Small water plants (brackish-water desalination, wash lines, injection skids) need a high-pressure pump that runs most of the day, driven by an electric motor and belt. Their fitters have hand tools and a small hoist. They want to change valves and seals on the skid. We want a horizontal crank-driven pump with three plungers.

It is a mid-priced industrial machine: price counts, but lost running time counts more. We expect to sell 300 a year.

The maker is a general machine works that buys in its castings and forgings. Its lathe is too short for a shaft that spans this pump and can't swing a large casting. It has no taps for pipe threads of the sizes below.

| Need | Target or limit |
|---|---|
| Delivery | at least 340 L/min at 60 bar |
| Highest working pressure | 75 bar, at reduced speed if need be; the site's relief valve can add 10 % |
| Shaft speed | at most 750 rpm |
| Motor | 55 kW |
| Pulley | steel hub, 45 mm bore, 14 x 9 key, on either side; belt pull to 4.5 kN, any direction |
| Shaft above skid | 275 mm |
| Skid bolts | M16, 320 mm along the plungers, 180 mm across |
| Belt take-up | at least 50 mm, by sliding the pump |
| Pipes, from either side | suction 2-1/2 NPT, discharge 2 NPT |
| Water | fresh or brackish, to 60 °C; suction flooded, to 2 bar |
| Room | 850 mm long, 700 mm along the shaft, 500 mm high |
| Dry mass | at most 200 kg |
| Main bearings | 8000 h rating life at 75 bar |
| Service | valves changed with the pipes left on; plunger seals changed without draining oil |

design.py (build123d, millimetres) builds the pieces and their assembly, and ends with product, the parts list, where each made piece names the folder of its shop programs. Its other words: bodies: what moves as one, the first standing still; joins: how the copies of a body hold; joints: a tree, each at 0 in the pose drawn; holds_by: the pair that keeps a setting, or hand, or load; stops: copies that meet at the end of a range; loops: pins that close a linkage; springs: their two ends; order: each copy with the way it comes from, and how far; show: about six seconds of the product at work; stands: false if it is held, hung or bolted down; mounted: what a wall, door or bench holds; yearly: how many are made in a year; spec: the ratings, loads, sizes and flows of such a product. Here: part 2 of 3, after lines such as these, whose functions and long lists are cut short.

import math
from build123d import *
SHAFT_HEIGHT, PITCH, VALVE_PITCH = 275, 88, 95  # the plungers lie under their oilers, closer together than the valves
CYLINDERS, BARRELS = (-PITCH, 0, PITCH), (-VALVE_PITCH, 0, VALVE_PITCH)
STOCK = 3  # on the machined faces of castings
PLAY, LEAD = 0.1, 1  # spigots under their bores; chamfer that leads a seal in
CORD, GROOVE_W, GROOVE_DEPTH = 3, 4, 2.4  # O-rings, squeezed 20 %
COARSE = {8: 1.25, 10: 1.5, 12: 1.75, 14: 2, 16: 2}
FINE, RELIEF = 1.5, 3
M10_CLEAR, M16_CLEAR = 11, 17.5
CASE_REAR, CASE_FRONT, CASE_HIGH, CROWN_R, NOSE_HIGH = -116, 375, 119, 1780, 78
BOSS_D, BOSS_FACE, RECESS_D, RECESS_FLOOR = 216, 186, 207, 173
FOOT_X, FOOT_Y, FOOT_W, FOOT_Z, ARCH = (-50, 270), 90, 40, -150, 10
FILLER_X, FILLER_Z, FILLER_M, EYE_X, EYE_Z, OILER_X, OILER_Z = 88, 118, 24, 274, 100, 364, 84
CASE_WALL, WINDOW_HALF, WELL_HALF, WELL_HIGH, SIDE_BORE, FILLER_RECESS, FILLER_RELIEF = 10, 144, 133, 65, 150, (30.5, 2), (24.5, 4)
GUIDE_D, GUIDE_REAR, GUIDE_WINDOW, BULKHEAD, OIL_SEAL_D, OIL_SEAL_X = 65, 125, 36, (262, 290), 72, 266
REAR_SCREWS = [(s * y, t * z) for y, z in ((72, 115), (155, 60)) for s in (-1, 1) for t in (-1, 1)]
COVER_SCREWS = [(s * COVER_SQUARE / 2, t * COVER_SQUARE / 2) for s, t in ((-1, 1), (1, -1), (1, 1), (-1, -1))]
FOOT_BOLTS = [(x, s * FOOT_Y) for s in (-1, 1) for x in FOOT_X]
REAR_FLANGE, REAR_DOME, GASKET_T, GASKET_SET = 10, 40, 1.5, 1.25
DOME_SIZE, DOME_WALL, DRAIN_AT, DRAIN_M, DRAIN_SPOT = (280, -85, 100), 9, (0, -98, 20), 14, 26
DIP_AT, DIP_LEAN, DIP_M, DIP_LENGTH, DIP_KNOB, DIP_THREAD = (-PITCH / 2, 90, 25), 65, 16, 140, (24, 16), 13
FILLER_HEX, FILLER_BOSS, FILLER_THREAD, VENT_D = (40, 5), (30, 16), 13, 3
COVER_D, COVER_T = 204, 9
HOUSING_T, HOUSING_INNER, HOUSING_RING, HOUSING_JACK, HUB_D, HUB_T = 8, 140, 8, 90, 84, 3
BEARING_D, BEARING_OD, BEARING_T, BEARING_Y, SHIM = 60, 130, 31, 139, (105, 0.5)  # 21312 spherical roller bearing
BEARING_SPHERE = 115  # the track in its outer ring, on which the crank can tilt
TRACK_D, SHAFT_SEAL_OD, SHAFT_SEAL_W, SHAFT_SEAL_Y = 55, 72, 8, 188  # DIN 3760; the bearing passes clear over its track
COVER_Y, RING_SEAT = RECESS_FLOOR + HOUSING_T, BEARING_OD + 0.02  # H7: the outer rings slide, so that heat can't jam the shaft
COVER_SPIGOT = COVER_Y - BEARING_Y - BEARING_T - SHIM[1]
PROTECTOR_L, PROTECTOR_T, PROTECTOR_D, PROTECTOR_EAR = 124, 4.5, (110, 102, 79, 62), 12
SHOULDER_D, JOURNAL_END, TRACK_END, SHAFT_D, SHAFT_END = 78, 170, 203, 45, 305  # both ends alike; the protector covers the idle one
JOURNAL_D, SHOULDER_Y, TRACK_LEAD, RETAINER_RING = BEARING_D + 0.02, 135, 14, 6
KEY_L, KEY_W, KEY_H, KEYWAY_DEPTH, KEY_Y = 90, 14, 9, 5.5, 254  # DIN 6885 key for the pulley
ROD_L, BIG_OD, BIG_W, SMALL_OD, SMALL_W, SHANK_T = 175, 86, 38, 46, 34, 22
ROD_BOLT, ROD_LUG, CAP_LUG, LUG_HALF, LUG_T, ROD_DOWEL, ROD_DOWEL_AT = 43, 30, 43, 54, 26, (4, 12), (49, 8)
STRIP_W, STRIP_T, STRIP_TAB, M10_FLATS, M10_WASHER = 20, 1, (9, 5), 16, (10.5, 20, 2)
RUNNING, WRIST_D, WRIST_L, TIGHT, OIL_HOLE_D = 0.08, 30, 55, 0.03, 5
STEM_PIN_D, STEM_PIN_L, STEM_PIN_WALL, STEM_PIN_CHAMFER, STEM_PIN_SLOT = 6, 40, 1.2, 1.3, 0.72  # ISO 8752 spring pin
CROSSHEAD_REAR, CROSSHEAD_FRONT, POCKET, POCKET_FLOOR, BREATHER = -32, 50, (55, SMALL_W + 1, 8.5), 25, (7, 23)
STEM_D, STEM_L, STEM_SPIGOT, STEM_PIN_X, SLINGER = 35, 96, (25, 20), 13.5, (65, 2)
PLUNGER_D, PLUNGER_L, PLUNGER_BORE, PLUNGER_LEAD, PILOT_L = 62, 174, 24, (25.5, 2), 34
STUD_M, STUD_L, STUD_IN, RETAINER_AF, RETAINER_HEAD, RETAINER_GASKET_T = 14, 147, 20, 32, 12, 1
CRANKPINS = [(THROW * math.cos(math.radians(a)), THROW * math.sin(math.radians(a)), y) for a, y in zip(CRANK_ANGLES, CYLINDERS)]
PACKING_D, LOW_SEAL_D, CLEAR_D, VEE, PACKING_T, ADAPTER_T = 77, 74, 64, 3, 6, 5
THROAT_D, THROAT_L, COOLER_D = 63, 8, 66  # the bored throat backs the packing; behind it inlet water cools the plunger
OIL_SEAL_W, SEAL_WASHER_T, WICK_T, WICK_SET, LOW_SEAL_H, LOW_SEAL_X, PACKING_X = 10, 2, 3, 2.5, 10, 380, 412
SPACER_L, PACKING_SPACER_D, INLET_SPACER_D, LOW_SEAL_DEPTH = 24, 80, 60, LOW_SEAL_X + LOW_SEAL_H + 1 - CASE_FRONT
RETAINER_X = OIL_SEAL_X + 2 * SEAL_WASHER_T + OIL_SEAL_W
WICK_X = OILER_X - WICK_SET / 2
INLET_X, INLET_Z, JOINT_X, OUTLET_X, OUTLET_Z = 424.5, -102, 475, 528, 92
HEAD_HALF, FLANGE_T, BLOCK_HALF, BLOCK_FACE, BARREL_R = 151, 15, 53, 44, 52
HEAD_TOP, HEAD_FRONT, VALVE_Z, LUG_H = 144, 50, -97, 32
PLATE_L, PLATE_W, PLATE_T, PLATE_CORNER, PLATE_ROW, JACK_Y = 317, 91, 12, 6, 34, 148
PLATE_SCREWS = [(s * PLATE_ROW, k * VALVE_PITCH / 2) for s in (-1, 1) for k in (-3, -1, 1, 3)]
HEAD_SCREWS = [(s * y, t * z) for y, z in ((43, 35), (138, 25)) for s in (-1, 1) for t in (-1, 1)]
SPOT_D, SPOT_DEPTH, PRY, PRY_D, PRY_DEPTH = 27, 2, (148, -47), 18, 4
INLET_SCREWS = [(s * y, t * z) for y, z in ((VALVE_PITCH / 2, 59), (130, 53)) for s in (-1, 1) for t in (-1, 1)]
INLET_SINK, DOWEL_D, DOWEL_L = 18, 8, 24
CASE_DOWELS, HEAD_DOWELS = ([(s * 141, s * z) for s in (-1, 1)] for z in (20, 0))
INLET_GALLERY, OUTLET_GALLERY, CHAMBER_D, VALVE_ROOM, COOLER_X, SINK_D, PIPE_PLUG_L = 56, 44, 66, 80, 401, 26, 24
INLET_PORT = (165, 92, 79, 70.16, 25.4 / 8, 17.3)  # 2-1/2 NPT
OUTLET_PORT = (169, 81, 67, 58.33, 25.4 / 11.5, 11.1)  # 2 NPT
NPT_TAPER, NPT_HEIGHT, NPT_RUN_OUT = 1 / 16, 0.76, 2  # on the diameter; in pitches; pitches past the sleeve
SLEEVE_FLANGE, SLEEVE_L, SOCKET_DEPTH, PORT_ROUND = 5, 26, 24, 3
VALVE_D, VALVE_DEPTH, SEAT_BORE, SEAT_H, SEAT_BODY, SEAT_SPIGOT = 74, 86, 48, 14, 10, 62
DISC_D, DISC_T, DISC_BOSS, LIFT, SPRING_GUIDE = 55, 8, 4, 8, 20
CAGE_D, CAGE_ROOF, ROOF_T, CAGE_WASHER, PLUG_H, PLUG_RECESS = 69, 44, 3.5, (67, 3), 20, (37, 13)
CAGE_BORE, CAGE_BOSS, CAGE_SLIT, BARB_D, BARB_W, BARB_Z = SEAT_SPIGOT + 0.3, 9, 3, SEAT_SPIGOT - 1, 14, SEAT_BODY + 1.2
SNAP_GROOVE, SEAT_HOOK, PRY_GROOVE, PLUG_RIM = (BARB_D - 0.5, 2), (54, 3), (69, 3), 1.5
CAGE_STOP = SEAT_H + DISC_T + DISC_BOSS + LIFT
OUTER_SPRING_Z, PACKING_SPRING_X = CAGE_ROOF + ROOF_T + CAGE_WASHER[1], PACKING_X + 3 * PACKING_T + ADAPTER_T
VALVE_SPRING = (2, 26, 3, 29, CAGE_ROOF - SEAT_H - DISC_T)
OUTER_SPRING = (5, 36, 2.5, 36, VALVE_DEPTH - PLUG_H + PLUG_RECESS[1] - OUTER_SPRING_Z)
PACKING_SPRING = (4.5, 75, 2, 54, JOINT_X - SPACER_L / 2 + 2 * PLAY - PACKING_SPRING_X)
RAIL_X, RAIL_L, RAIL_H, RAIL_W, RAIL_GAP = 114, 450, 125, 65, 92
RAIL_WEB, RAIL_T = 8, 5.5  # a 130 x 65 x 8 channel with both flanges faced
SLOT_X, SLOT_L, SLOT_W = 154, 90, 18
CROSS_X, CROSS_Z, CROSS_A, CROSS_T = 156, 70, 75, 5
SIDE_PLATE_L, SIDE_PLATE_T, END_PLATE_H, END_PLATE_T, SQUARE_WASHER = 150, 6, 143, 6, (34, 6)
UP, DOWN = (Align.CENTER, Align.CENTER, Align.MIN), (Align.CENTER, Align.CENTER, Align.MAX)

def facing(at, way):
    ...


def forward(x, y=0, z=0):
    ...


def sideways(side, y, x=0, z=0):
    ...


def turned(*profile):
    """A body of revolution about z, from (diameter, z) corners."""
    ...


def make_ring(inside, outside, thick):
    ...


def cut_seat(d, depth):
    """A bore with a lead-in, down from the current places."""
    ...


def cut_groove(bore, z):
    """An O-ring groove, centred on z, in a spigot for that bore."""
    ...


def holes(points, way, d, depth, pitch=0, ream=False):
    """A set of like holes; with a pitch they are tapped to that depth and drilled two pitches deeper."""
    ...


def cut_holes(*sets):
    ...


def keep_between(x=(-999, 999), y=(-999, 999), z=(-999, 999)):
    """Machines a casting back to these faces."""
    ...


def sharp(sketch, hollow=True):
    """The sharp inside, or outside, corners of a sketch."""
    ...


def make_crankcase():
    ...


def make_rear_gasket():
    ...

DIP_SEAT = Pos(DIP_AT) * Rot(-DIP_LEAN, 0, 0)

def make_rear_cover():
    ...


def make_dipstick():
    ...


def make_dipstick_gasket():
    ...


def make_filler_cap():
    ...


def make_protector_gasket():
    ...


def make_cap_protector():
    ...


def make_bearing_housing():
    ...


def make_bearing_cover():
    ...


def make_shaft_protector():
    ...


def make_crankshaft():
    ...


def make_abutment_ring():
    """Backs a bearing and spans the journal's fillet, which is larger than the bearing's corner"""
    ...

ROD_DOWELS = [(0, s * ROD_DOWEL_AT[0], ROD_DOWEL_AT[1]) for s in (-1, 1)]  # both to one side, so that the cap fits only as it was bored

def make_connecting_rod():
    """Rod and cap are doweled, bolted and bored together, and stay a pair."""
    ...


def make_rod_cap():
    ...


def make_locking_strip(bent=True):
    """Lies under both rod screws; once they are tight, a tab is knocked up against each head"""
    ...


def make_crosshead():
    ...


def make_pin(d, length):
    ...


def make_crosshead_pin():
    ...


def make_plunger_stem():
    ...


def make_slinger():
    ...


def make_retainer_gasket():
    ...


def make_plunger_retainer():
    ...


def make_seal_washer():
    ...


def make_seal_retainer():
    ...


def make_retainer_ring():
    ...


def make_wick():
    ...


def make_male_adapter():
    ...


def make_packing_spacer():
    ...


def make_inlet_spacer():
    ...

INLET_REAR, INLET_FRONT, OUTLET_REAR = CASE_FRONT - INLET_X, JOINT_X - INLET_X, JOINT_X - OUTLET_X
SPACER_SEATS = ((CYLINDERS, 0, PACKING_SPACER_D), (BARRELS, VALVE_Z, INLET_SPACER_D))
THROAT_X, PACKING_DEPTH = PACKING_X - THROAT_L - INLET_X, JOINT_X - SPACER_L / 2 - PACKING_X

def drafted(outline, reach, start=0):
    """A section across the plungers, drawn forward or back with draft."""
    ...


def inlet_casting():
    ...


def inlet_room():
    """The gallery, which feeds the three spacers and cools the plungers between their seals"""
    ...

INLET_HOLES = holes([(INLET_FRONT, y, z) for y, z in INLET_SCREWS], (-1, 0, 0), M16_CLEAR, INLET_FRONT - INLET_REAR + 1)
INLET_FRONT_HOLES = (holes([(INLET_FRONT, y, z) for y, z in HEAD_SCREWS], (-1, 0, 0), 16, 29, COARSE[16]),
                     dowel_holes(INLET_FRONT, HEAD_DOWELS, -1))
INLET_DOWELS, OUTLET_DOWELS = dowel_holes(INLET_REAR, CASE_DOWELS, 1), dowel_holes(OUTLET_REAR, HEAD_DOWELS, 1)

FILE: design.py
def cut_sockets(port, z):
    with Locations(*[sideways(s, port[0] - SLEEVE_FLANGE, z=z) for s in (-1, 1)]):
        Cylinder(port[2] / 2, SOCKET_DEPTH, align=DOWN, mode=Mode.SUBTRACT)

def make_inlet_manifold():
    half = INLET_PORT[0] - SLEEVE_FLANGE
    with BuildPart() as body:
        add(inlet_casting())
        add(inlet_room(), mode=Mode.SUBTRACT)
        keep_between((INLET_REAR, INLET_FRONT), (-half, half))
        cut_sockets(INLET_PORT, INLET_Z)
        for row, z, d in SPACER_SEATS:
            with Locations(*[forward(INLET_FRONT, y, z) for y in row]):
                cut_seat(d, SPACER_L / 2)
        with Locations(*[forward(INLET_FRONT - SPACER_L / 2, y) for y in CYLINDERS]):
            cut_seat(PACKING_D, PACKING_DEPTH)
        with Locations(*[facing((INLET_REAR, y, 0), (-1, 0, 0)) for y in CYLINDERS]):
            cut_seat(LOW_SEAL_D, LOW_SEAL_DEPTH)
            Cylinder(THROAT_D / 2, PACKING_X - CASE_FRONT, align=DOWN, mode=Mode.SUBTRACT)
        with Locations(*[forward(INLET_FRONT, y, z) for y, z in INLET_SCREWS]):
            Cylinder(SINK_D / 2, INLET_SINK, align=DOWN, mode=Mode.SUBTRACT)
        cut_holes(INLET_HOLES, *INLET_FRONT_HOLES, INLET_DOWELS)
    return body.part


def outlet_casting():
    top, rear = HEAD_TOP + STOCK, OUTLET_REAR - STOCK
    with BuildSketch() as block:  # round the plunger chambers
        RectangleRounded(2 * HEAD_HALF, 2 * BLOCK_HALF, 14)
        with Locations(*HEAD_SCREWS[4:]):
            Circle(16.5)
        fillet(sharp(block), 8)
    with BuildSketch() as barrels:  # round the inlet valves
        with Locations(*[(y, VALVE_Z) for y in BARRELS]):
            Circle(BARREL_R)
        with Locations((0, VALVE_Z)):
            Rectangle(2 * (VALVE_PITCH + BARREL_R - 5), -VALVE_Z - 30, align=(Align.CENTER, Align.MIN))
        fillet(sharp(barrels), 8)
    with BuildSketch() as pad:  # under the front valve plate
        with Locations(*[(y, VALVE_Z) for y in BARRELS]):
            Circle(BARREL_R)
        with Locations((0, VALVE_Z)):
            Rectangle(2 * HEAD_HALF + 2, 2 * PLATE_ROW + 6)
        with Locations(*[(y, VALVE_Z + z) for z, y in PLATE_SCREWS]):
            Circle(14.5)
        fillet(sharp(pad), 4)
    with BuildSketch(Plane.XY.offset(BLOCK_HALF - 15)) as towers:  # round the discharge valves
        Rectangle(74, 2 * VALVE_PITCH)
        with Locations(*[(0, y) for y in BARRELS]):
            Circle(BARREL_R)
        fillet(sharp(towers), 4)
    with BuildPart() as lugs:  # under the top valve plate
        with BuildSketch(Plane.XY.offset(HEAD_TOP - LUG_H - 2)) as plan:
            end, middle = PLATE_L / 2, VALVE_PITCH / 2
            Polygon((0, middle - 45), (47.5, middle - 8), (47.5, middle + 8), (0, middle + 45), align=None)
            Polygon((0, end - 62), (47, end - 25), (47, end), (0, end + 1.5), align=None)
            fillet(plan.vertices().group_by(Axis.X)[-1] + plan.vertices().filter_by_position(Axis.X, 46, 47), 8)
            mirror(about=Plane.XZ)
            mirror(about=Plane.YZ)
        extrude(amount=LUG_H + STOCK + 2)
        with BuildSketch(Plane.XZ):
            Polygon((-50, top), (-50, HEAD_TOP - LUG_H), (0, HEAD_TOP - LUG_H - 2), (50, HEAD_TOP - LUG_H), (50, top), align=None)
        extrude(amount=PLATE_L, both=True, mode=Mode.INTERSECT)
    with BuildPart() as upper:
        extrude(towers.sketch, amount=top - BLOCK_HALF + 15)
        fillet(upper.faces().sort_by(Axis.Z)[0].edges(), 11)
        with Locations(*[sideways(s, OUTLET_PORT[0] - SLEEVE_FLANGE + STOCK, z=OUTLET_Z) for s in (-1, 1)]):
            Cylinder(OUTLET_PORT[1] / 2, 60, align=DOWN)
        fillet(upper.edges(Select.NEW).filter_by(GeomType.BSPLINE), 6)
        add(lugs.part)
        fillet([e for e in upper.edges(Select.NEW) if (e @ 0.5).Z < top - 1], 2)
        with Locations(*[(0, s * PLATE_L / 2, OUTLET_Z) for s in (-1, 1)]):  # ribs over the ports
            Cylinder(4, top - OUTLET_Z, align=UP)
    with BuildPart() as body:
        add(drafted(block, BLOCK_FACE))
        fillet(body.faces().sort_by(Axis.X)[-1].edges(), 3)
        for outline, reach in ((block, rear), (barrels, rear), (barrels, BLOCK_FACE - 2), (pad, HEAD_FRONT + STOCK)):
            add(drafted(outline, reach))
        add(upper.part)
        fillet(body.edges(Select.NEW), 3)
    return body.part


VALVE_PLACES = [*[forward(HEAD_FRONT - VALVE_DEPTH, y, VALVE_Z) for y in BARRELS], *[Pos(0, y, HEAD_TOP - VALVE_DEPTH) for y in BARRELS]]


def outlet_room():
    """Three chambers, each between an inlet and a discharge valve, and the gallery over them"""
    cored, mouth = VALVE_D - 2 * STOCK, VALVE_DEPTH + 10
    with BuildPart() as room:
        with Locations(*VALVE_PLACES):
            add(turned((0, -30), (SEAT_BORE, -30), (SEAT_BORE, STOCK), (cored, STOCK), (cored, SEAT_BODY - 2), (VALVE_ROOM, SEAT_BODY + 4),
                       (VALVE_ROOM, VALVE_DEPTH - PLUG_H - 6), (cored, VALVE_DEPTH - PLUG_H), (cored, mouth), (0, mouth)))
        with Locations(*[forward(0, y) for y in CYLINDERS]):
            add(turned((0, OUTLET_REAR - 10), (CHAMBER_D, OUTLET_REAR - 10), (CHAMBER_D, 20), (CHAMBER_D - 12, 26), (0, 26)))
        with Locations(*[(0, y, VALVE_Z) for y in BARRELS]):
            Cylinder(SEAT_BORE / 2, HEAD_TOP - VALVE_DEPTH - VALVE_Z, align=UP)
        with Locations(sideways(1, 0, z=OUTLET_Z)):
            Cylinder(OUTLET_GALLERY / 2, 2 * OUTLET_PORT[0])
    return room.part


HEAD_HOLES = holes([(BLOCK_FACE, y, z) for y, z in HEAD_SCREWS], (-1, 0, 0), M16_CLEAR, BLOCK_FACE - OUTLET_REAR + 1)
FRONT_PLATE_HOLES = holes([(HEAD_FRONT, y, VALVE_Z + z) for z, y in PLATE_SCREWS], (-1, 0, 0), 16, 21, COARSE[16])
TOP_PLATE_HOLES = holes([(x, y, HEAD_TOP) for x, y in PLATE_SCREWS], (0, 0, -1), 16, 21, COARSE[16])


def make_discharge_manifold():
    half = OUTLET_PORT[0] - SLEEVE_FLANGE
    with BuildPart() as body:
        add(outlet_casting())
        add(outlet_room(), mode=Mode.SUBTRACT)
        keep_between((OUTLET_REAR, 999), (-half, half), (-999, HEAD_TOP))
        with Locations(forward(HEAD_FRONT, 0, VALVE_Z)):
            Box(130, 2 * half, 10, align=UP, mode=Mode.SUBTRACT)
        cut_sockets(OUTLET_PORT, OUTLET_Z)
        with Locations(*[place * Pos(0, 0, VALVE_DEPTH) for place in VALVE_PLACES]):
            cut_seat(VALVE_D, VALVE_DEPTH)
        for row, z, d in SPACER_SEATS:
            with Locations(*[facing((OUTLET_REAR, y, z), (-1, 0, 0)) for y in row]):
                cut_seat(d, SPACER_L / 2)
        with Locations(*[forward(BLOCK_FACE - SPOT_DEPTH, y, z) for y, z in HEAD_SCREWS]):
            Cylinder(SPOT_D / 2, 15, align=UP, mode=Mode.SUBTRACT)
        with Locations(*[forward(OUTLET_REAR, s * PRY[0], PRY[1]) for s in (-1, 1)]):  # notches to lever the manifolds apart
            Cylinder(PRY_D / 2, PRY_DEPTH, align=UP, mode=Mode.SUBTRACT)
        cut_holes(HEAD_HOLES, FRONT_PLATE_HOLES, TOP_PLATE_HOLES, OUTLET_DOWELS)
    return body.part


def npt_major(port, z):
    """The major diameter of a port's thread, z outward from its mouth."""
    return port[3] + NPT_HEIGHT * port[4] + NPT_TAPER * z


def npt_plain(port):
    """The threads of port and plug taper 1 in 16; like all threads they are drawn plain, here at the major diameter of the small end"""
    return round(npt_major(port, -SLEEVE_L - NPT_RUN_OUT * port[4]), 2)


def make_port_sleeve(port):
    outside, spigot, mouth, bore = port[1], port[2] - PLAY, npt_major(port, 0) + 1, npt_plain(port)
    with BuildPart() as sleeve:  # the socket is deeper than the sleeve, and gives the pipe's tip room
        add(turned((bore, -SLEEVE_L), (spigot, -SLEEVE_L), (spigot, -SLEEVE_FLANGE), (outside, -SLEEVE_FLANGE), (outside, 0),
                   (mouth, 0), (bore, (bore - mouth) / 2)))
        fillet(sleeve.edges().group_by(Axis.Z)[-1].sort_by(SortBy.RADIUS)[-1], PORT_ROUND)
    return sleeve.part


def make_inlet_sleeve():
    return make_port_sleeve(INLET_PORT)


def make_discharge_sleeve():
    return make_port_sleeve(OUTLET_PORT)


PLATE_HOLES = (holes([(x, y, PLATE_T) for x, y in PLATE_SCREWS], (0, 0, -1), M16_CLEAR, PLATE_T + 1),
               holes([(0, s * JACK_Y, PLATE_T) for s in (-1, 1)], (0, 0, -1), 12, PLATE_T + 4, COARSE[12]))  # for jacking screws


def plate_outline():
    with BuildSketch() as outline:
        Rectangle(PLATE_W, PLATE_L)
        chamfer(outline.vertices(), PLATE_CORNER)
    return outline.sketch


def make_valve_plate():
    with BuildPart() as plate:
        extrude(plate_outline(), amount=PLATE_T)
        cut_holes(*PLATE_HOLES)
    return plate.part


# Valves

def make_valve_seat():
    d, (hook, step) = VALVE_D - PLAY, SEAT_HOOK
    with BuildPart() as seat:  # a puller hooks into the step behind its throat
        add(turned((hook, 0), (d - 1, 0), (d, 0.5), (d, SEAT_BODY), (SEAT_SPIGOT, SEAT_BODY), (SEAT_SPIGOT, SEAT_H - 0.5), (SEAT_SPIGOT - 1, SEAT_H),
                   (SEAT_BORE, SEAT_H), (SEAT_BORE, step), (hook, step)))
        cut_groove(VALVE_D, SEAT_BODY / 2)
        with Locations((0, 0, SEAT_BODY)):  # the cage snaps in here
            add(make_ring(SNAP_GROOVE[0], VALVE_D, SNAP_GROOVE[1]), mode=Mode.SUBTRACT)
    return seat.part

def make_valve_disc():
    top = DISC_T + DISC_BOSS
    return turned((0, 0), (DISC_D - 1, 0), (DISC_D, 0.5), (DISC_D, DISC_T - 1), (DISC_D - 2, DISC_T), (SPRING_GUIDE, DISC_T), (SPRING_GUIDE, top - 1),
                  (SPRING_GUIDE - 2, top), (0, top))


def cage_room():
    """The room under the cage's roof, in which the disc rises"""
    return turned((0, SEAT_BODY), (CAGE_BORE + 0.2, SEAT_BODY), (CAGE_BORE, SEAT_H + 0.3), (DISC_D + 1, SEAT_H + 0.3), (DISC_D + 0.3, CAGE_ROOF),
                  (SPRING_GUIDE, CAGE_ROOF), (SPRING_GUIDE - 0.4, CAGE_STOP), (0, CAGE_STOP))


def in_windows(start, width, z, taper=0):
    """Radial bars in every other window of the cage, from a height to above its ring."""
    with BuildPart() as bars:
        with BuildSketch(Plane.XY.offset(z)):
            with PolarLocations(SEAT_SPIGOT / 2, 4, start):
                Rectangle(10, width)
        extrude(amount=SEAT_H + 4 - z, taper=taper)
    return bars.part


def make_valve_cage():
    top = CAGE_ROOF + ROOF_T
    with BuildPart() as cage:  # eight legs guide the disc and the middle tube stops it
        add(turned((CAGE_BORE, SEAT_BODY), (CAGE_D, SEAT_BODY), (CAGE_D - 0.4, SEAT_H + 3), (CAGE_BORE + 0.4, SEAT_H + 3), (CAGE_BORE, SEAT_H + 0.3)))
        add(turned((0, CAGE_STOP), (SPRING_GUIDE, CAGE_STOP), (SPRING_GUIDE, CAGE_ROOF), (DISC_D + 0.3, CAGE_ROOF), (DISC_D, top), (SPRING_GUIDE, top),
                   (SPRING_GUIDE - 0.4, top + CAGE_BOSS), (0, top + CAGE_BOSS)))
        with BuildPart(mode=Mode.PRIVATE) as legs:
            with BuildSketch(Plane.XY.offset(SEAT_H)):
                with PolarLocations(DISC_D / 2 + 2, 8):
                    Rectangle(12, 3.8)
            extrude(amount=top - SEAT_H, taper=1)
            add(turned((0, SEAT_H), (CAGE_D - 1, SEAT_H), (CAGE_WASHER[0], top), (0, top)), mode=Mode.INTERSECT)
        add(legs.part)
        add(cage_room(), mode=Mode.SUBTRACT)
        add(turned((0, CAGE_STOP), (SPRING_GUIDE - 6, CAGE_STOP), (SPRING_GUIDE - 5.3, top + CAGE_BOSS), (0, top + CAGE_BOSS)), mode=Mode.SUBTRACT)
        add(in_windows(67.5, CAGE_SLIT, SEAT_BODY, -1), mode=Mode.SUBTRACT)  # the ring is slit, so that each pair of legs is a snap arm
        with BuildPart(mode=Mode.PRIVATE) as barbs:  # they lead on at 30 degrees and hold at 55
            add(turned((CAGE_BORE + 1, SEAT_BODY), (CAGE_BORE + 0.1, SEAT_BODY), (BARB_D, BARB_Z), (BARB_D, BARB_Z + 0.3), (CAGE_BORE - 0.1, BARB_Z + 0.72),
                       (CAGE_BORE, SEAT_H + 0.3), (CAGE_BORE + 1, SEAT_H + 0.3)))
            add(in_windows(22.5, BARB_W, SEAT_BODY), mode=Mode.INTERSECT)
        add(barbs.part)
    return cage.part


def make_cage_washer():
    return make_ring(SPRING_GUIDE + 0.6, *CAGE_WASHER)  # takes the outer spring's force to the legs, right over their feet


def make_valve_plug():
    d = VALVE_D - PLAY
    with BuildPart() as plug:
        add(turned((0, PLUG_RECESS[1]), (PLUG_RECESS[0], PLUG_RECESS[1]), (PLUG_RECESS[0], 0), (d - 2, 0), (d, 1),
                   (d, PLUG_H - 0.5), (d - 1, PLUG_H), (0, PLUG_H)))
        cut_groove(VALVE_D, PLUG_H / 2)
        with Locations((0, 0, PLUG_H - PLUG_RIM - PRY_GROOVE[1])):  # with the plate off, the outer spring lifts this groove clear for two levers
            add(make_ring(PRY_GROOVE[0], VALVE_D, PRY_GROOVE[1]), mode=Mode.SUBTRACT)
    return plug.part


def make_spring(wire, outside, coils, free, fitted):
    return make_ring(outside - 2 * wire, outside, fitted)


def make_valve_spring():
    return make_spring(*VALVE_SPRING)


def make_outer_spring():
    return make_spring(*OUTER_SPRING)


def make_packing_spring():
    return make_spring(*PACKING_SPRING)


# Rails

def make_rail():
    with BuildPart() as rail:
        with BuildSketch(Plane.XZ):
            Rectangle(RAIL_W, RAIL_H, align=(Align.MIN, Align.CENTER))
            with Locations((RAIL_WEB, 0)):
                Rectangle(RAIL_W, RAIL_H - 2 * RAIL_T, align=(Align.MIN, Align.CENTER), mode=Mode.SUBTRACT)
        extrude(amount=RAIL_L / 2, both=True)
        with BuildSketch():
            with Locations(*[(FOOT_Y - RAIL_GAP / 2, s * SLOT_X) for s in (-1, 1)]):
                SlotOverall(SLOT_L, SLOT_W, rotation=90)
        extrude(amount=RAIL_H, both=True, mode=Mode.SUBTRACT)
    return rail.part


def make_cross_member():
    with BuildPart() as tube:
        with BuildSketch():
            RectangleRounded(CROSS_A, CROSS_A, 1.5 * CROSS_T)
            RectangleRounded(CROSS_A - 2 * CROSS_T, CROSS_A - 2 * CROSS_T, CROSS_T / 2, mode=Mode.SUBTRACT)
        extrude(amount=RAIL_GAP / 2, both=True)
        cut_holes(CROSS_VENT)
    return tube.part


CROSS_VENT = holes([(0, CROSS_A / 2, 0)], (0, -1, 0), 10, CROSS_T + 1)  # drains the plating bath


def make_side_plate():
    with BuildPart() as plate:
        Box(SIDE_PLATE_L, RAIL_H - 2 * RAIL_T, SIDE_PLATE_T, align=UP)
    return plate.part


# The installer's M8 screws go through these and push on the rear feet, to tension the belt
TENSION_HOLE = holes([(0, (RAIL_H + END_PLATE_H) / 2, END_PLATE_T)], (0, 0, -1), 8, END_PLATE_T + 3, COARSE[8])


def end_plate_blank():
    with BuildPart() as plate:
        Box(RAIL_W, END_PLATE_H, END_PLATE_T, align=(Align.CENTER, Align.MIN, Align.MIN))
    return plate.part


def make_end_plate():
    with BuildPart() as plate:
        add(end_plate_blank())
        cut_holes(TENSION_HOLE)
    return plate.part


def make_square_washer():
    with BuildPart() as washer:  # flat, as the stock channel's flanges have no slope
        with BuildSketch():
            RectangleRounded(SQUARE_WASHER[0], SQUARE_WASHER[0], 2)
            Circle(M16_CLEAR / 2, mode=Mode.SUBTRACT)
        extrude(amount=SQUARE_WASHER[1])
    return washer.part


# Bought parts

def shank(d, length):
    return turned((0, -length), (d - 1.2, -length), (d, 0.6 - length), (d, 0), (0, 0))


def make_socket_screw(d, length):
    with BuildPart() as screw:
        head = 1.5 * d
        add(shank(d, length))
        add(turned((0, 0), (head, 0), (head, 0.9 * d), (head - 0.2 * d, d), (0, d)))
        with BuildSketch(Plane.XY.offset(d)):
            RegularPolygon((d - 2) / 2, 6, major_radius=False)
        extrude(amount=-0.55 * d, mode=Mode.SUBTRACT)
    return screw.part


def hex_head(flats, height):
    with BuildPart() as head:
        with BuildSketch():
            RegularPolygon(flats / 2, 6, major_radius=False)
        extrude(amount=height)
        Cone(flats * 0.48 + 1.73 * height, flats * 0.48, height, align=UP, mode=Mode.INTERSECT)
    return head.part


def make_hex_bolt(d, length):
    with BuildPart() as bolt:
        add(shank(d, length))
        add(hex_head(*{10: (M10_FLATS, 6.4), 16: (24, 10)}[d]))
    return bolt.part


def make_lock_washer(inside, outside, thick):
    with BuildPart() as washer:
        add(make_ring(inside, outside, thick))
        with Locations(Location((outside / 2, 0, thick / 2), (30, 0, 0))):
            Box(outside / 2, 0.5, 4 * thick, mode=Mode.SUBTRACT)
    return washer.part


def make_drain_plug():
    with BuildPart() as plug:
        add(shank(DRAIN_M, 12))
        Cylinder(9.5, 3, align=UP)
        with Locations((0, 0, 3)):
            add(hex_head(13, 6))
    return plug.part


def make_pipe_plug(port):
    d, top = npt_plain(port), PIPE_PLUG_L - port[5]
    with BuildPart() as plug:  # drawn hand-tight, from the port's mouth; the wrench draws it two or three turns further
        with Locations((0, 0, top)):
            add(shank(d, PIPE_PLUG_L))
        with BuildSketch(Plane.XY.offset(top)):
            RegularPolygon(16, 6, major_radius=False)
        extrude(amount=-13, mode=Mode.SUBTRACT)
    return plug.part


def make_eye_bolt():
    with BuildPart() as bolt:
        add(shank(12, 20))
        add(turned((0, 0), (25, 0), (25, 4), (10, 9), (0, 9)))
        with Locations(Location((0, 0, 23.5), (90, 0, 0))):
            Torus(18.5, 4.5)
    return bolt.part


def make_key():
    with BuildPart() as key:
        with BuildSketch():
            SlotOverall(KEY_L, KEY_W)
        extrude(amount=KEY_H)
        chamfer(key.edges().filter_by(Plane.XY), 0.5)
    return key.part


def make_spring_pin():
    with BuildPart() as pin:
        with Locations((0, 0, -STEM_PIN_L / 2)):
            Cylinder(STEM_PIN_D / 2, STEM_PIN_L)
            chamfer(pin.edges().filter_by(GeomType.CIRCLE), STEM_PIN_CHAMFER, 0.5 * STEM_PIN_WALL)
            Cylinder(STEM_PIN_D / 2 - STEM_PIN_WALL, STEM_PIN_L, mode=Mode.SUBTRACT)
        with Locations((0, -STEM_PIN_D / 2, -STEM_PIN_L / 2)):
            Box(STEM_PIN_SLOT, STEM_PIN_D, STEM_PIN_L, mode=Mode.SUBTRACT)
    return pin.part


def make_o_ring(inside, cord=CORD):
    with BuildPart() as ring:
        Torus((inside + cord) / 2, cord / 2)
    return ring.part


def make_lip_seal(d, outside, w):
    """The air side lies on z = 0."""
    h = outside - d
    return turned((d + 0.93 * h, 0), (outside, 0.1 * w), (outside, 0.9 * w), (d + 0.93 * h, w), (d + 0.74 * h, w),
                  (d + 0.72 * h, 0.28 * w), (d + 0.6 * w, 0.28 * w),
                  (d + 0.72 * w, 0.88 * w), (d + 0.46 * w, 0.95 * w), (d, 0.72 * w), (d + 0.41 * w, 0.28 * w), (d + 0.44 * w, 0))


def make_low_seal():
    """A U-cup with its lips free: the bore and the plunger bend them in."""
    d, outside, h, flare = PLUNGER_D, LOW_SEAL_D, LOW_SEAL_H, 0.9
    return turned((d + 0.8, 0), (outside - 0.4, 0), (outside + flare, 0.8 * h), (outside - 1.5, h), (outside - 3.5, h), ((d + outside) / 2, 0.55 * h),
                  (d + 3.5, h), (d + 1.5, h), (d - flare, 0.8 * h))


def make_chevron(heel):
    """A V-packing, hollow toward the pressure and tight in its bore; with a flat heel it is the female adapter."""
    middle, outside = (PLUNGER_D + PACKING_D) / 2, PACKING_D + 3 * TIGHT
    back = [(PLUNGER_D, 0), (outside, 0)] if heel else [(PLUNGER_D, 0), (middle, -VEE), (outside, 0)]
    return turned(*back, (outside, PACKING_T), (middle, PACKING_T - VEE), (PLUNGER_D, PACKING_T))


def make_plunger():
    with BuildPart() as tube:
        mouth, lead = PLUNGER_LEAD  # 20 degrees at both ends of the bore, for the retainer's O-ring
        add(turned((mouth, 0), (PLUNGER_D, 0), (PLUNGER_D, PLUNGER_L), (mouth, PLUNGER_L), (PLUNGER_BORE, PLUNGER_L - lead), (PLUNGER_BORE, lead)))
        chamfer(tube.edges().filter_by(GeomType.CIRCLE).group_by(SortBy.RADIUS)[-1], 1.5)
    return tube.part


def make_outer_ring():
    with BuildPart() as ring:
        add(turned((90, 0), (BEARING_OD - 4, 0), (BEARING_OD, 2), (BEARING_OD, BEARING_T - 2), (BEARING_OD - 4, BEARING_T), (90, BEARING_T)))
        with Locations((0, 0, BEARING_T / 2)):
            Sphere(BEARING_SPHERE / 2, mode=Mode.SUBTRACT)
    return ring.part


def make_inner_ring():
    """The inner ring with its two rows of barrel rollers, which run in the outer ring's sphere"""
    roller, reach = turned((0, -5.5), (14.38, -5.5), (14.92, 0), (14.38, 5.5), (0, 5.5)), BEARING_SPHERE / 2 - 7.5
    with BuildPart() as ring:
        add(turned((BEARING_D, 2), (BEARING_D + 4, 0), (82.6, 0), (87, BEARING_T / 2), (82.6, BEARING_T),
                   (BEARING_D + 4, BEARING_T), (BEARING_D, BEARING_T - 2)))
        with Locations(*[Pos(0, 0, BEARING_T / 2) * Rot(0, 0, 22.5 * k) * Rot(0, 8 * s, 0) * Pos(reach, 0, 0) for s in (-1, 1) for k in range(16)]):
            add(roller)
    return ring.part


# Places in the pump

PUMP = Pos(0, 0, SHAFT_HEIGHT) * Rot(0, 0, -90)
CRANK = PUMP * sideways(1, 0)
WRISTS = [(x + math.sqrt(ROD_L ** 2 - y ** 2), z, 0) for x, y, z in CRANKPINS]
RODS = [CRANK * Pos(x, y, z) * Rot(0, 0, -math.degrees(math.asin(y / ROD_L))) for x, y, z in CRANKPINS]
VALVES = [PUMP * Pos(OUTLET_X, 0, 0) * place for place in VALVE_PLACES]


def up(z):
    return Pos(0, 0, z)


if __name__ == "__main__":
    frame = PUMP * Pos(RAIL_X, 0, -SHAFT_HEIGHT)
    feet = [PUMP * Pos(x, y, FOOT_Z - RAIL_T) * Rot(180, 0, 0) for x, y in FOOT_BOLTS]
    sides = [PUMP * sideways(s, 0) for s in (-1, 1)]
    back = PUMP * Plane((CASE_REAR, 0, 0), x_dir=(0, -1, 0), z_dir=(-1, 0, 0)).location
    rear = back * up(GASKET_SET)
    small_screws = [*[side * Pos(x, y, COVER_Y + COVER_T + PROTECTOR_T * (side is sides[0] and k < 2)) for side in sides
                      for k, (x, y) in enumerate(COVER_SCREWS)],
                    *[rear * Pos(x, y, REAR_FLANGE) for x, y in REAR_SCREWS]]
    cap_backs = [rod * Pos(-CAP_LUG, 0) * Rot(0, -90, 0) for rod in RODS]
    cap_seats = [back * Pos(0, s * ROD_BOLT) for back in cap_backs for s in (-1, 1)]
    crossheads = [PUMP * forward(*p) for p in WRISTS]
    stems = [p * up(CROSSHEAD_FRONT) for p in crossheads]
    noses = [p * up(STEM_L + SLINGER[1] + PLUNGER_L) for p in stems]
    bores = [PUMP * forward(0, y) for y in CYLINDERS]
    dowels = [PUMP * forward(x, *p) for x, places in ((CASE_FRONT, CASE_DOWELS), (JOINT_X, HEAD_DOWELS)) for p in places]
    feeds = [PUMP * forward(JOINT_X, y, VALVE_Z) for y in BARRELS]
    inlets = [PUMP * sideways(s, INLET_PORT[0], INLET_X, INLET_Z) for s in (-1, 1)]
    outlets = [PUMP * sideways(s, OUTLET_PORT[0], OUTLET_X, OUTLET_Z) for s in (-1, 1)]
    plates = [VALVES[1] * up(VALVE_DEPTH), VALVES[4] * up(VALVE_DEPTH)]
    filler = PUMP * Pos(FILLER_X, 0, FILLER_Z) * Rot(0, 0, 19)

    def copies(part, places, z=0):
        return [place * up(z) * part for place in places]

    assembly = Compound(children=[
        PUMP * make_crankcase(),  # Crankcase-1
        *copies(make_rail(), [frame * Rot(0, 0, a) * Pos(RAIL_GAP / 2, 0, RAIL_H / 2) for a in (-90, 90)]),  # Rail
        *copies(make_cross_member(), [frame * sideways(1, 0, s * CROSS_X, CROSS_Z) for s in (-1, 1)]),  # Cross member
        *copies(make_side_plate(), [frame * sideways(s, RAIL_GAP / 2 + RAIL_W - SIDE_PLATE_T, z=RAIL_H / 2) for s in (-1, 1)]),  # Side plate
        *copies(make_end_plate(), [frame * Plane.YZ.offset(-RAIL_L / 2 - END_PLATE_T).location * Pos(s * (RAIL_GAP + RAIL_W) / 2, 0) for s in (-1, 1)]),  # End plate
        *copies(make_square_washer(), feet),  # Square washer
        *copies(make_lock_washer(16.2, 27.4, 3.5), feet, SQUARE_WASHER[1]),  # Foot lock washer
        *copies(make_hex_bolt(16, 40), feet, SQUARE_WASHER[1] + 3.5),  # Foot bolt
        CRANK * make_crankshaft(),  # Crankshaft-1
        CRANK * forward(SHAFT_D / 2 - KEYWAY_DEPTH, 0, KEY_Y) * make_key(),  # Key-1
        *copies(make_bearing_housing(), sides, RECESS_FLOOR),  # Bearing housing
        *copies(make_o_ring(SIDE_BORE - 5), sides, RECESS_FLOOR - HOUSING_RING),  # Housing O-ring
        *copies(make_abutment_ring(), sides, SHOULDER_Y),  # Abutment ring
        *copies(make_outer_ring(), sides, BEARING_Y),  # Outer ring
        *copies(make_inner_ring(), sides, BEARING_Y),  # Inner ring
        *copies(make_ring(SHIM[0], BEARING_OD - PLAY, SHIM[1]), sides, BEARING_Y + BEARING_T),  # Shim
        *copies(make_bearing_cover(), sides, COVER_Y),  # Bearing cover
        *copies(make_o_ring(BEARING_OD - 5), sides, COVER_Y - COVER_SPIGOT / 2),  # Cover O-ring
        *copies(make_lip_seal(TRACK_D, SHAFT_SEAL_OD, SHAFT_SEAL_W), [p * up(SHAFT_SEAL_Y) * Rot(180, 0, 0) for p in sides]),  # Shaft seal
        sides[0] * up(COVER_Y + COVER_T) * make_shaft_protector(),  # Shaft protector-1
        back * make_rear_gasket(),  # Rear gasket-1
        rear * make_rear_cover(),  # Rear cover-1
        *copies(make_ring(*M10_WASHER), small_screws),  # Washer
        *copies(make_lock_washer(10.2, 18.1, 2.2), small_screws, 2),  # Lock washer
        *copies(make_hex_bolt(10, 40), small_screws[:8], 4.2),  # Cover screw
        *copies(make_hex_bolt(10, 30), small_screws[8:], 4.2),  # Rear screw
        rear * Pos(DRAIN_AT) * make_ring(14.2, 18, 1.5),  # Drain ring-1
        rear * Pos(DRAIN_AT) * up(1.5) * make_drain_plug(),  # Drain plug-1
        rear * DIP_SEAT * make_dipstick_gasket(),  # Dipstick gasket-1
        rear * DIP_SEAT * up(GASKET_SET) * make_dipstick(),  # Dipstick-1
        filler * up(-FILLER_RECESS[1] / 2) * make_o_ring(FILLER_M, 2.5),  # Filler O-ring-1
        filler * make_filler_cap(),  # Filler cap-1
        filler * up(FILLER_HEX[1]) * make_protector_gasket(),  # Protector gasket-1
        filler * up(0.5) * make_cap_protector(),  # Cap protector-1
        PUMP * Pos(EYE_X, 0, EYE_Z) * Rot(0, 0, 70) * make_eye_bolt(),  # Eye bolt-1
        *copies(make_connecting_rod(), RODS),  # Connecting rod
        *copies(make_rod_cap(), [rod * Rot(0, 0, 180) for rod in RODS]),  # Rod cap

        *copies(make_pin(*ROD_DOWEL), [rod * forward(*p) for rod in RODS for p in ROD_DOWELS], -ROD_DOWEL[1] / 2),  # Rod dowel
        *copies(make_ring(*M10_WASHER), cap_seats),  # Rod washer
        *copies(make_locking_strip(), cap_backs, M10_WASHER[2]),  # Locking strip

        *copies(make_hex_bolt(10, 70), cap_seats, M10_WASHER[2] + STRIP_T),  # Rod screw
        *copies(make_crosshead(), crossheads),  # Crosshead
        *copies(make_crosshead_pin(), [p * Rot(90, 0, 0) for p in crossheads], -WRIST_L / 2),  # Crosshead pin
        *copies(make_plunger_stem(), stems),  # Plunger stem
        *copies(make_spring_pin(), [p * sideways(1, STEM_PIN_L / 2, STEM_PIN_X, -STEM_SPIGOT[1] / 2) for p in stems]),  # Stem pin
        *copies(make_slinger(), stems, STEM_L),  # Slinger
        *copies(shank(STUD_M, STUD_L), stems, STEM_L + PILOT_L - STUD_IN + STUD_L),  # Plunger stud
        *copies(make_plunger(), noses, -PLUNGER_L),  # Plunger
        *copies(make_retainer_gasket(), noses),  # Retainer gasket
        *copies(make_plunger_retainer(), noses, RETAINER_GASKET_T),  # Plunger retainer
        *copies(make_o_ring(PLUNGER_BORE - 5), noses, RETAINER_GASKET_T - RETAINER_RING),  # Retainer O-ring
        *copies(make_seal_washer(), [p * up(x) for x in (OIL_SEAL_X, RETAINER_X - SEAL_WASHER_T) for p in bores]),  # Seal washer
        *copies(make_lip_seal(STEM_D, OIL_SEAL_D, OIL_SEAL_W), [p * up(RETAINER_X - SEAL_WASHER_T) * Rot(180, 0, 0) for p in bores]),  # Rod oil seal
        *copies(make_seal_retainer(), bores, RETAINER_X),  # Seal retainer
        *copies(make_wick(), bores, OILER_X - WICK_T / 2),  # Wick
        *copies(make_retainer_ring(), bores, WICK_X),  # Retainer ring
        *copies(make_low_seal(), bores, LOW_SEAL_X),  # Low-pressure seal
        PUMP * Pos(INLET_X, 0, 0) * make_inlet_manifold(),  # Inlet manifold-1
        *copies(make_inlet_sleeve(), inlets),  # Inlet sleeve
        inlets[1] * make_pipe_plug(INLET_PORT),  # Inlet plug-1
        *copies(make_pin(DOWEL_D, DOWEL_L), dowels, -DOWEL_L / 2),  # Guide pin
        *copies(make_socket_screw(16, 110), [PUMP * forward(JOINT_X - INLET_SINK, y, z) for y, z in INLET_SCREWS]),  # Inlet screw
        *copies(make_chevron(True), bores, PACKING_X),  # Female adapter
        *copies(make_chevron(False), [p * up(PACKING_X + k * PACKING_T) for k in (1, 2) for p in bores]),  # V-packing
        *copies(make_male_adapter(), bores, PACKING_X + 3 * PACKING_T),  # Male adapter
        *copies(make_packing_spring(), bores, PACKING_SPRING_X),  # Packing spring
        *copies(make_packing_spacer(), bores, JOINT_X + PLAY),  # Packing spacer
        *copies(make_o_ring(PACKING_SPACER_D - 5), [p * up(JOINT_X + PLAY + s * SPACER_L / 4) for s in (-1, 1) for p in bores]),  # Packing O-ring
        *copies(make_inlet_spacer(), feeds),  # Inlet spacer
        *copies(make_o_ring(INLET_SPACER_D - 5), [p * up(s * SPACER_L / 4) for s in (-1, 1) for p in feeds]),  # Inlet O-ring
        PUMP * Pos(OUTLET_X, 0, 0) * make_discharge_manifold(),  # Discharge manifold-1
        *copies(make_discharge_sleeve(), outlets),  # Discharge sleeve
        outlets[1] * make_pipe_plug(OUTLET_PORT),  # Discharge plug-1
        *copies(make_socket_screw(16, 120), [PUMP * forward(OUTLET_X + BLOCK_FACE - SPOT_DEPTH, y, z) for y, z in HEAD_SCREWS]),  # Head screw
        *copies(make_valve_seat(), VALVES),  # Valve seat
        *copies(make_o_ring(VALVE_D - 5), VALVES, SEAT_BODY / 2),  # Seat O-ring
        *copies(make_valve_disc(), VALVES, SEAT_H),  # Valve disc
        *copies(make_valve_spring(), VALVES, SEAT_H + DISC_T),  # Valve spring
        *copies(make_valve_cage(), VALVES),  # Valve cage
        *copies(make_cage_washer(), VALVES, CAGE_ROOF + ROOF_T),  # Cage washer
        *copies(make_outer_spring(), VALVES, OUTER_SPRING_Z),  # Outer spring
        *copies(make_valve_plug(), VALVES, VALVE_DEPTH - PLUG_H),  # Valve plug
        *copies(make_o_ring(VALVE_D - 5), VALVES, VALVE_DEPTH - PLUG_H / 2),  # Plug O-ring
        *copies(make_valve_plate(), plates),  # Valve plate
        *copies(make_socket_screw(16, 30), [p * Pos(x, y, PLATE_T) for p in plates for x, y in PLATE_SCREWS]),  # Plate screw
    ])


def made(material, finish, **more):
    return dict(material=material, finish=finish, **more)


def bought(name, material=None, finish=None, **more):
    return {k: v for k, v in dict(bought=name, material=material, finish=finish, **more).items() if v}


def thread(male, d, pitch, start, end):
    return {"male": male, "d": d, "pitch": pitch, "from": [0, 0, start], "to": [0, 0, end]}


def o_ring(bore):
    return bought(f"ORING {bore - 5}x{CORD}", "rubber NBR")


def point(place, z=0):
    return list((place * up(z)).position)


def way(place):
    return list(Plane(place).z_dir)


def spring(copy, body, place, sizes):
    return {"copy": copy, "from": [body, point(place)], "to": ["frame", point(place, sizes[-1])]}


def names(piece, *numbers):
    return [f"{piece}-{n}" for n in numbers]


def first(piece, count, start=1):
    return names(piece, *range(start, start + count))


def plunger_rod(n):
    return [f"{piece}-{n}" for piece in ("Crosshead", "Crosshead pin", "Plunger stem", "Stem pin")]


def pair(piece, n):
    return names(piece, 2 * n - 1, 2 * n)


def put(copies, direction, travel, **more):
    return {"put": [copies] if isinstance(copies, str) else copies, "from": direction, "travel": travel, **more}


def group(name, *steps):
    return {"group": name, "steps": [{"put": [steps[0]]}, *steps[1:]]}


STAINLESS, PAINT, ZINC, BRIGHT, CAST = "stainless steel 316", "#74767a paint", "zinc steel", "stainless steel", "#9a9b9e stainless steel"
DUPLEX, CAST_DUPLEX = "super duplex stainless steel 1.4410", "cast super duplex stainless steel 1.4469"  # for all that lies in the water
PIECES = {
    "Crankcase": made("aluminium A356", PAINT), "Rear cover": made("aluminium A356", PAINT), "Shaft protector": made("aluminium A356", PAINT),
    "Bearing cover": made("aluminium 6061-T6", PAINT), "Bearing housing": made("steel C45", PAINT),
    "Rear gasket": made("rubber NBR", "black rubber"), "Dipstick gasket": made("rubber NBR", "black rubber"),
    "Dipstick": made("ABS", "dark grey plastic", threads=[thread(True, DIP_M, FINE, -DIP_THREAD, -RELIEF)]),
    "Filler cap": made("ABS", "dark grey plastic", threads=[thread(True, FILLER_M, FINE, -FILLER_THREAD, 0)]),
    "Cap protector": made("HDPE", "#5f6164 plastic"), "Protector gasket": made("foam", "black foam"),
    "Crankshaft": made("alloy steel 42CrMo4", "steel"), "Abutment ring": made("steel C45", "steel"),
    **{name: made("phosphor bronze", "bronze") for name in ("Connecting rod", "Rod cap")},
    "Locking strip": made("steel DC01", ZINC, set=True),
    "Crosshead": made("brass C360", "brass"), "Crosshead pin": made("alloy steel 42CrMo4", "steel"),
    **{name: made(STAINLESS, BRIGHT) for name in ("Plunger stem", "Slinger", "Seal washer", "Valve plate")},
    **{name: made(DUPLEX, BRIGHT) for name in (
        "Retainer gasket", "Plunger retainer", "Male adapter", "Packing spacer", "Inlet spacer", "Valve seat", "Valve disc", "Cage washer",
        "Valve plug", "Valve spring", "Outer spring", "Packing spring")},
    **{name: made("acetal (POM)", "white plastic") for name in ("Seal retainer", "Retainer ring")},
    "Valve cage": made("PPS-GF40", "black plastic"),
    "Inlet manifold": made(CAST_DUPLEX, CAST), "Discharge manifold": made(CAST_DUPLEX, CAST),
    **{f"{name} sleeve": made(DUPLEX, BRIGHT, threads=[thread(False, npt_plain(port), port[4], -SLEEVE_L, 0)])
       for name, port in (("Inlet", INLET_PORT), ("Discharge", OUTLET_PORT))},
    "Wick": made("felt", "white felt"),
    **{name: made("mild steel S235", ZINC) for name in ("Rail", "Cross member", "Side plate", "End plate", "Square washer")},
}
PIECES = {name: {"folder": name.lower().replace(" ", "_"), **piece} for name, piece in PIECES.items()} | {
    "Foot bolt": bought("ISO4017 M16x40", finish=ZINC), "Foot lock washer": bought("spring lock washer M16, DIN 127 B, 16.2 x 27.4 x 3.5", ZINC, ZINC),
    "Washer": bought("ISO7089 M10", "stainless steel 304", BRIGHT),
    "Lock washer": bought("spring lock washer M10, DIN 127 B, 10.2 x 18.1 x 2.2", "stainless steel 304", BRIGHT),
    "Rod washer": bought("ISO7089 M10"), "Rod screw": bought("ISO4017 M10x70"), "Rod dowel": bought("ISO2338 {}x{}".format(*ROD_DOWEL)),
    **{name: bought(size, "stainless steel 304", BRIGHT) for name, size in (
        ("Cover screw", "ISO4017 M10x40"), ("Rear screw", "ISO4017 M10x30"), ("Inlet screw", "ISO4762 M16x110"), ("Head screw", "ISO4762 M16x120"),
        ("Plate screw", "ISO4762 M16x30"), ("Guide pin", f"ISO2338 {DOWEL_D}x{DOWEL_L}"))},
    "Plunger stud": bought(f"ROD M{STUD_M}x{STUD_L}", STAINLESS, BRIGHT),  # both ends are set with thread locker
    "Stem pin": bought("slotted spring pin ISO 8752 6 x 40, heavy duty, 26.04 kN", "spring steel", "oiled spring steel"),
    "Key": bought("parallel key DIN6885 A 14 x 9 x 90, steel C45", "steel C45", "bright steel"),
    **{name: bought("spherical roller bearing 21312, 60 x 130 x 31, rated at 200 kN or more", "bearing steel 100Cr6", "ground steel")
       for name in ("Outer ring", "Inner ring")},
    "Shim": bought("shim ring 105 x 130 x 0.5, steel, DIN 988", "spring steel", "steel"),
    "Shaft seal": bought("rotary shaft seal 55 x 72 x 8, type A, nbr", "rubber NBR", "black rubber"),
    "Rod oil seal": bought("rod oil seal 35 x 72 x 10, nbr", "rubber NBR", "black rubber"),
    "Low-pressure seal": bought("U-cup rod seal 62 x 74 x 10, nbr, Hastelloy C-276 spring", "rubber NBR", "black rubber"),
    "V-packing": bought("chevron packing ring 62 x 77, PTFE blend", "PTFE", "white plastic"),  # drawn as fitted; spring and pressure spread its lips
    "Female adapter": bought("female adapter for chevron packing 62 x 77", "PTFE", "white plastic"),
    "Plunger": bought("ground alumina ceramic tube 62 x 24 x 174, outside h8, bore ground to H8 with 20 degree lead-ins", "ceramic", "white ceramic", grams=1700),
    "Housing O-ring": o_ring(SIDE_BORE), "Cover O-ring": o_ring(BEARING_OD), "Retainer O-ring": o_ring(PLUNGER_BORE),
    "Packing O-ring": o_ring(PACKING_SPACER_D),
    "Inlet O-ring": o_ring(INLET_SPACER_D), "Seat O-ring": o_ring(VALVE_D), "Plug O-ring": o_ring(VALVE_D),
    "Filler O-ring": bought("ORING 24x2.5", "rubber NBR"),
    "Drain ring": bought("flat sealing ring DIN 7603 14 x 18 x 1.5, copper, for M14", "copper, annealed", "copper"),
    "Drain plug": bought("screw plug DIN910 M14x1.5, steel, hexagon head 13", "mild steel S235", ZINC, threads=[thread(True, DRAIN_M, FINE, -12, 0)]),
    "Eye bolt": bought("eye bolt JIS B 1168 M12, 220 kg, chromed steel", "forged steel C15E", "chrome", threads=[thread(True, 12, COARSE[12], -20, 0)]),
    **{f"{name} plug": bought(f"hexagon socket pipe plug {size} NPT", DUPLEX, BRIGHT,
                              threads=[thread(True, npt_plain(port), port[4], -port[5], PIPE_PLUG_L - port[5])])  # shuts the unused port
       for name, size, port in (("Inlet", "2-1/2", INLET_PORT), ("Discharge", "2", OUTLET_PORT))},
}

AHEAD, BEHIND, NEAR, FAR, ABOVE, BELOW = [0, -1, 0], [0, 1, 0], [-1, 0, 0], [1, 0, 0], [0, 0, 1], [0, 0, -1]
THREE, SIDES = (1, 2, 3), ((1, NEAR), (2, FAR))
ORDER = [
    {"put": ["Rail-1"]}, put(first("Cross member", 2), FAR, 100), put("Rail-2", FAR, 100), put(first("End plate", 2), BEHIND, 30),
    *[put(f"Side plate-{n}", side, 30) for n, side in SIDES], put("Crankcase-1", ABOVE, 50),
    *[{"put": first(piece, 2, 2 * n - 1), "path": [[0, 0, -45], [70 * v for v in side]]} for n, side in SIDES
      for piece in ("Square washer", "Foot lock washer", "Foot bolt")],
    *[step for n in THREE for step in (
        group(f"plunger rod {n}", f"Crosshead-{n}", put(f"Plunger stem-{n}", AHEAD, 30), put(f"Stem pin-{n}", FAR, 70),
              put(f"Connecting rod-{n}", BEHIND, 70), put(f"Crosshead pin-{n}", FAR, 70), put(pair("Rod dowel", n), list(-Plane(RODS[n - 1]).x_dir), 20)),
        put(f"@plunger rod {n}", BEHIND, 560))],
    put("Crankshaft-1", FAR, 520, aside={copy: [0, x - 80, 0] for n, (x, _, _) in zip(THREE, CRANKPINS)
                                         for copy in (f"Connecting rod-{n}", *pair("Rod dowel", n), *plunger_rod(n))}),
    *[step for n, side in SIDES for step in (
        group(f"housing {n}", f"Bearing housing-{n}", put(f"Housing O-ring-{n}", [-v for v in side], 30)), put(f"@housing {n}", side, 180),
        put(f"Abutment ring-{n}", side, 180), put([f"Outer ring-{n}", f"Inner ring-{n}"], side, 180), put(f"Shim-{n}", side, 150),
        group(f"cover {n}", f"Bearing cover-{n}", put([f"Cover O-ring-{n}", f"Shaft seal-{n}"], [-v for v in side], 30)), put(f"@cover {n}", side, 150))],
    put("Shaft protector-1", NEAR, 130),
    *[put(first(piece, 4, 4 * n - 3), side, 50) for n, side in SIDES for piece in ("Washer", "Lock washer", "Cover screw")],
    *[{"put": copies, "path": [list(-72 * Plane(rod).x_dir), [0, 120, 0]]} for n, rod in zip(THREE, RODS)
      for copies in ([f"Rod cap-{n}"], pair("Rod washer", n), [f"Locking strip-{n}"], pair("Rod screw", n))],
    put("Rear gasket-1", BEHIND, 20), put("Rear cover-1", BEHIND, 20),
    put(first("Washer", 8, 9), BEHIND, 50), put(first("Lock washer", 8, 9), BEHIND, 50), put(first("Rear screw", 8), BEHIND, 60),
    put("Drain ring-1", BEHIND, 30), put("Drain plug-1", BEHIND, 30),
    *[put(copy, [0, math.cos(math.radians(DIP_LEAN)), math.sin(math.radians(DIP_LEAN))], DIP_LENGTH + 30) for copy in ("Dipstick gasket-1", "Dipstick-1")],
    *[put(copy, ABOVE, 40) for copy in ("Filler O-ring-1", "Filler cap-1", "Protector gasket-1", "Cap protector-1", "Eye bolt-1")],
    put(first("Seal washer", 3), AHEAD, 150), put(first("Rod oil seal", 3), AHEAD, 150), put(first("Seal washer", 3, 4), AHEAD, 150),
    put(first("Plunger stud", 3), AHEAD, 80), *[put(first(piece, 3), AHEAD, 240) for piece in ("Slinger", "Plunger")],
    *[step for n in THREE for step in (group(f"retainer {n}", f"Plunger retainer-{n}", put(f"Retainer gasket-{n}", BEHIND, 40),
                                             put(f"Retainer O-ring-{n}", BEHIND, 40)),
                                       put(f"@retainer {n}", AHEAD, 50))],
    *[put(first(piece, 3), AHEAD, 280) for piece in ("Seal retainer", "Wick", "Retainer ring")], put(first("Guide pin", 2), AHEAD, 30),
    group("inlet", "Inlet manifold-1", *[put(f"Inlet sleeve-{n}", side, 40) for n, side in SIDES], put("Inlet plug-1", FAR, 40),
          put(first("Low-pressure seal", 3), BEHIND, 30)),
    put("@inlet", AHEAD, 190), put(first("Inlet screw", 8), AHEAD, 140), put(first("Guide pin", 2, 3), AHEAD, 30),
    *[put(copies, AHEAD, 150) for copies in (first("Female adapter", 3), first("V-packing", 3), first("V-packing", 3, 4),
                                             first("Male adapter", 3), first("Packing spring", 3))],
    *[step for kind in ("Packing", "Inlet") for n in THREE for step in (
        group(f"{kind} spacer {n}", f"{kind} spacer-{n}", put(f"{kind} O-ring-{n}", BEHIND, 20), put(f"{kind} O-ring-{n + 3}", AHEAD, 20)),
        put(f"@{kind} spacer {n}", AHEAD, 100))],
    group("discharge", "Discharge manifold-1", *[put(f"Discharge sleeve-{n}", side, 40) for n, side in SIDES], put("Discharge plug-1", FAR, 40)),
    put("@discharge", AHEAD, 90), put(first("Head screw", 8), AHEAD, 140),
]
for row, out, back in ((0, AHEAD, BEHIND), (1, ABOVE, BELOW)):
    valves = [3 * row + n for n in THREE]
    for n in valves:
        ORDER += [group(f"valve {n}", f"Valve seat-{n}", put(f"Seat O-ring-{n}", back, 20),
                        *[put(f"Valve {piece}-{n}", out, 50) for piece in ("disc", "spring", "cage")]), put(f"@valve {n}", out, 100)]
    ORDER += [put(names(piece, *valves), out, 100) for piece in ("Cage washer", "Outer spring")]
    for n in valves:
        ORDER += [group(f"plug {n}", f"Valve plug-{n}", put(f"Plug O-ring-{n}", back, 20)), put(f"@plug {n}", out, 40)]
    ORDER += [put(f"Valve plate-{row + 1}", out, 20), put(first("Plate screw", 8, 8 * row + 1), out, 40)]
ORDER.append(put("Key-1", AHEAD, 20))
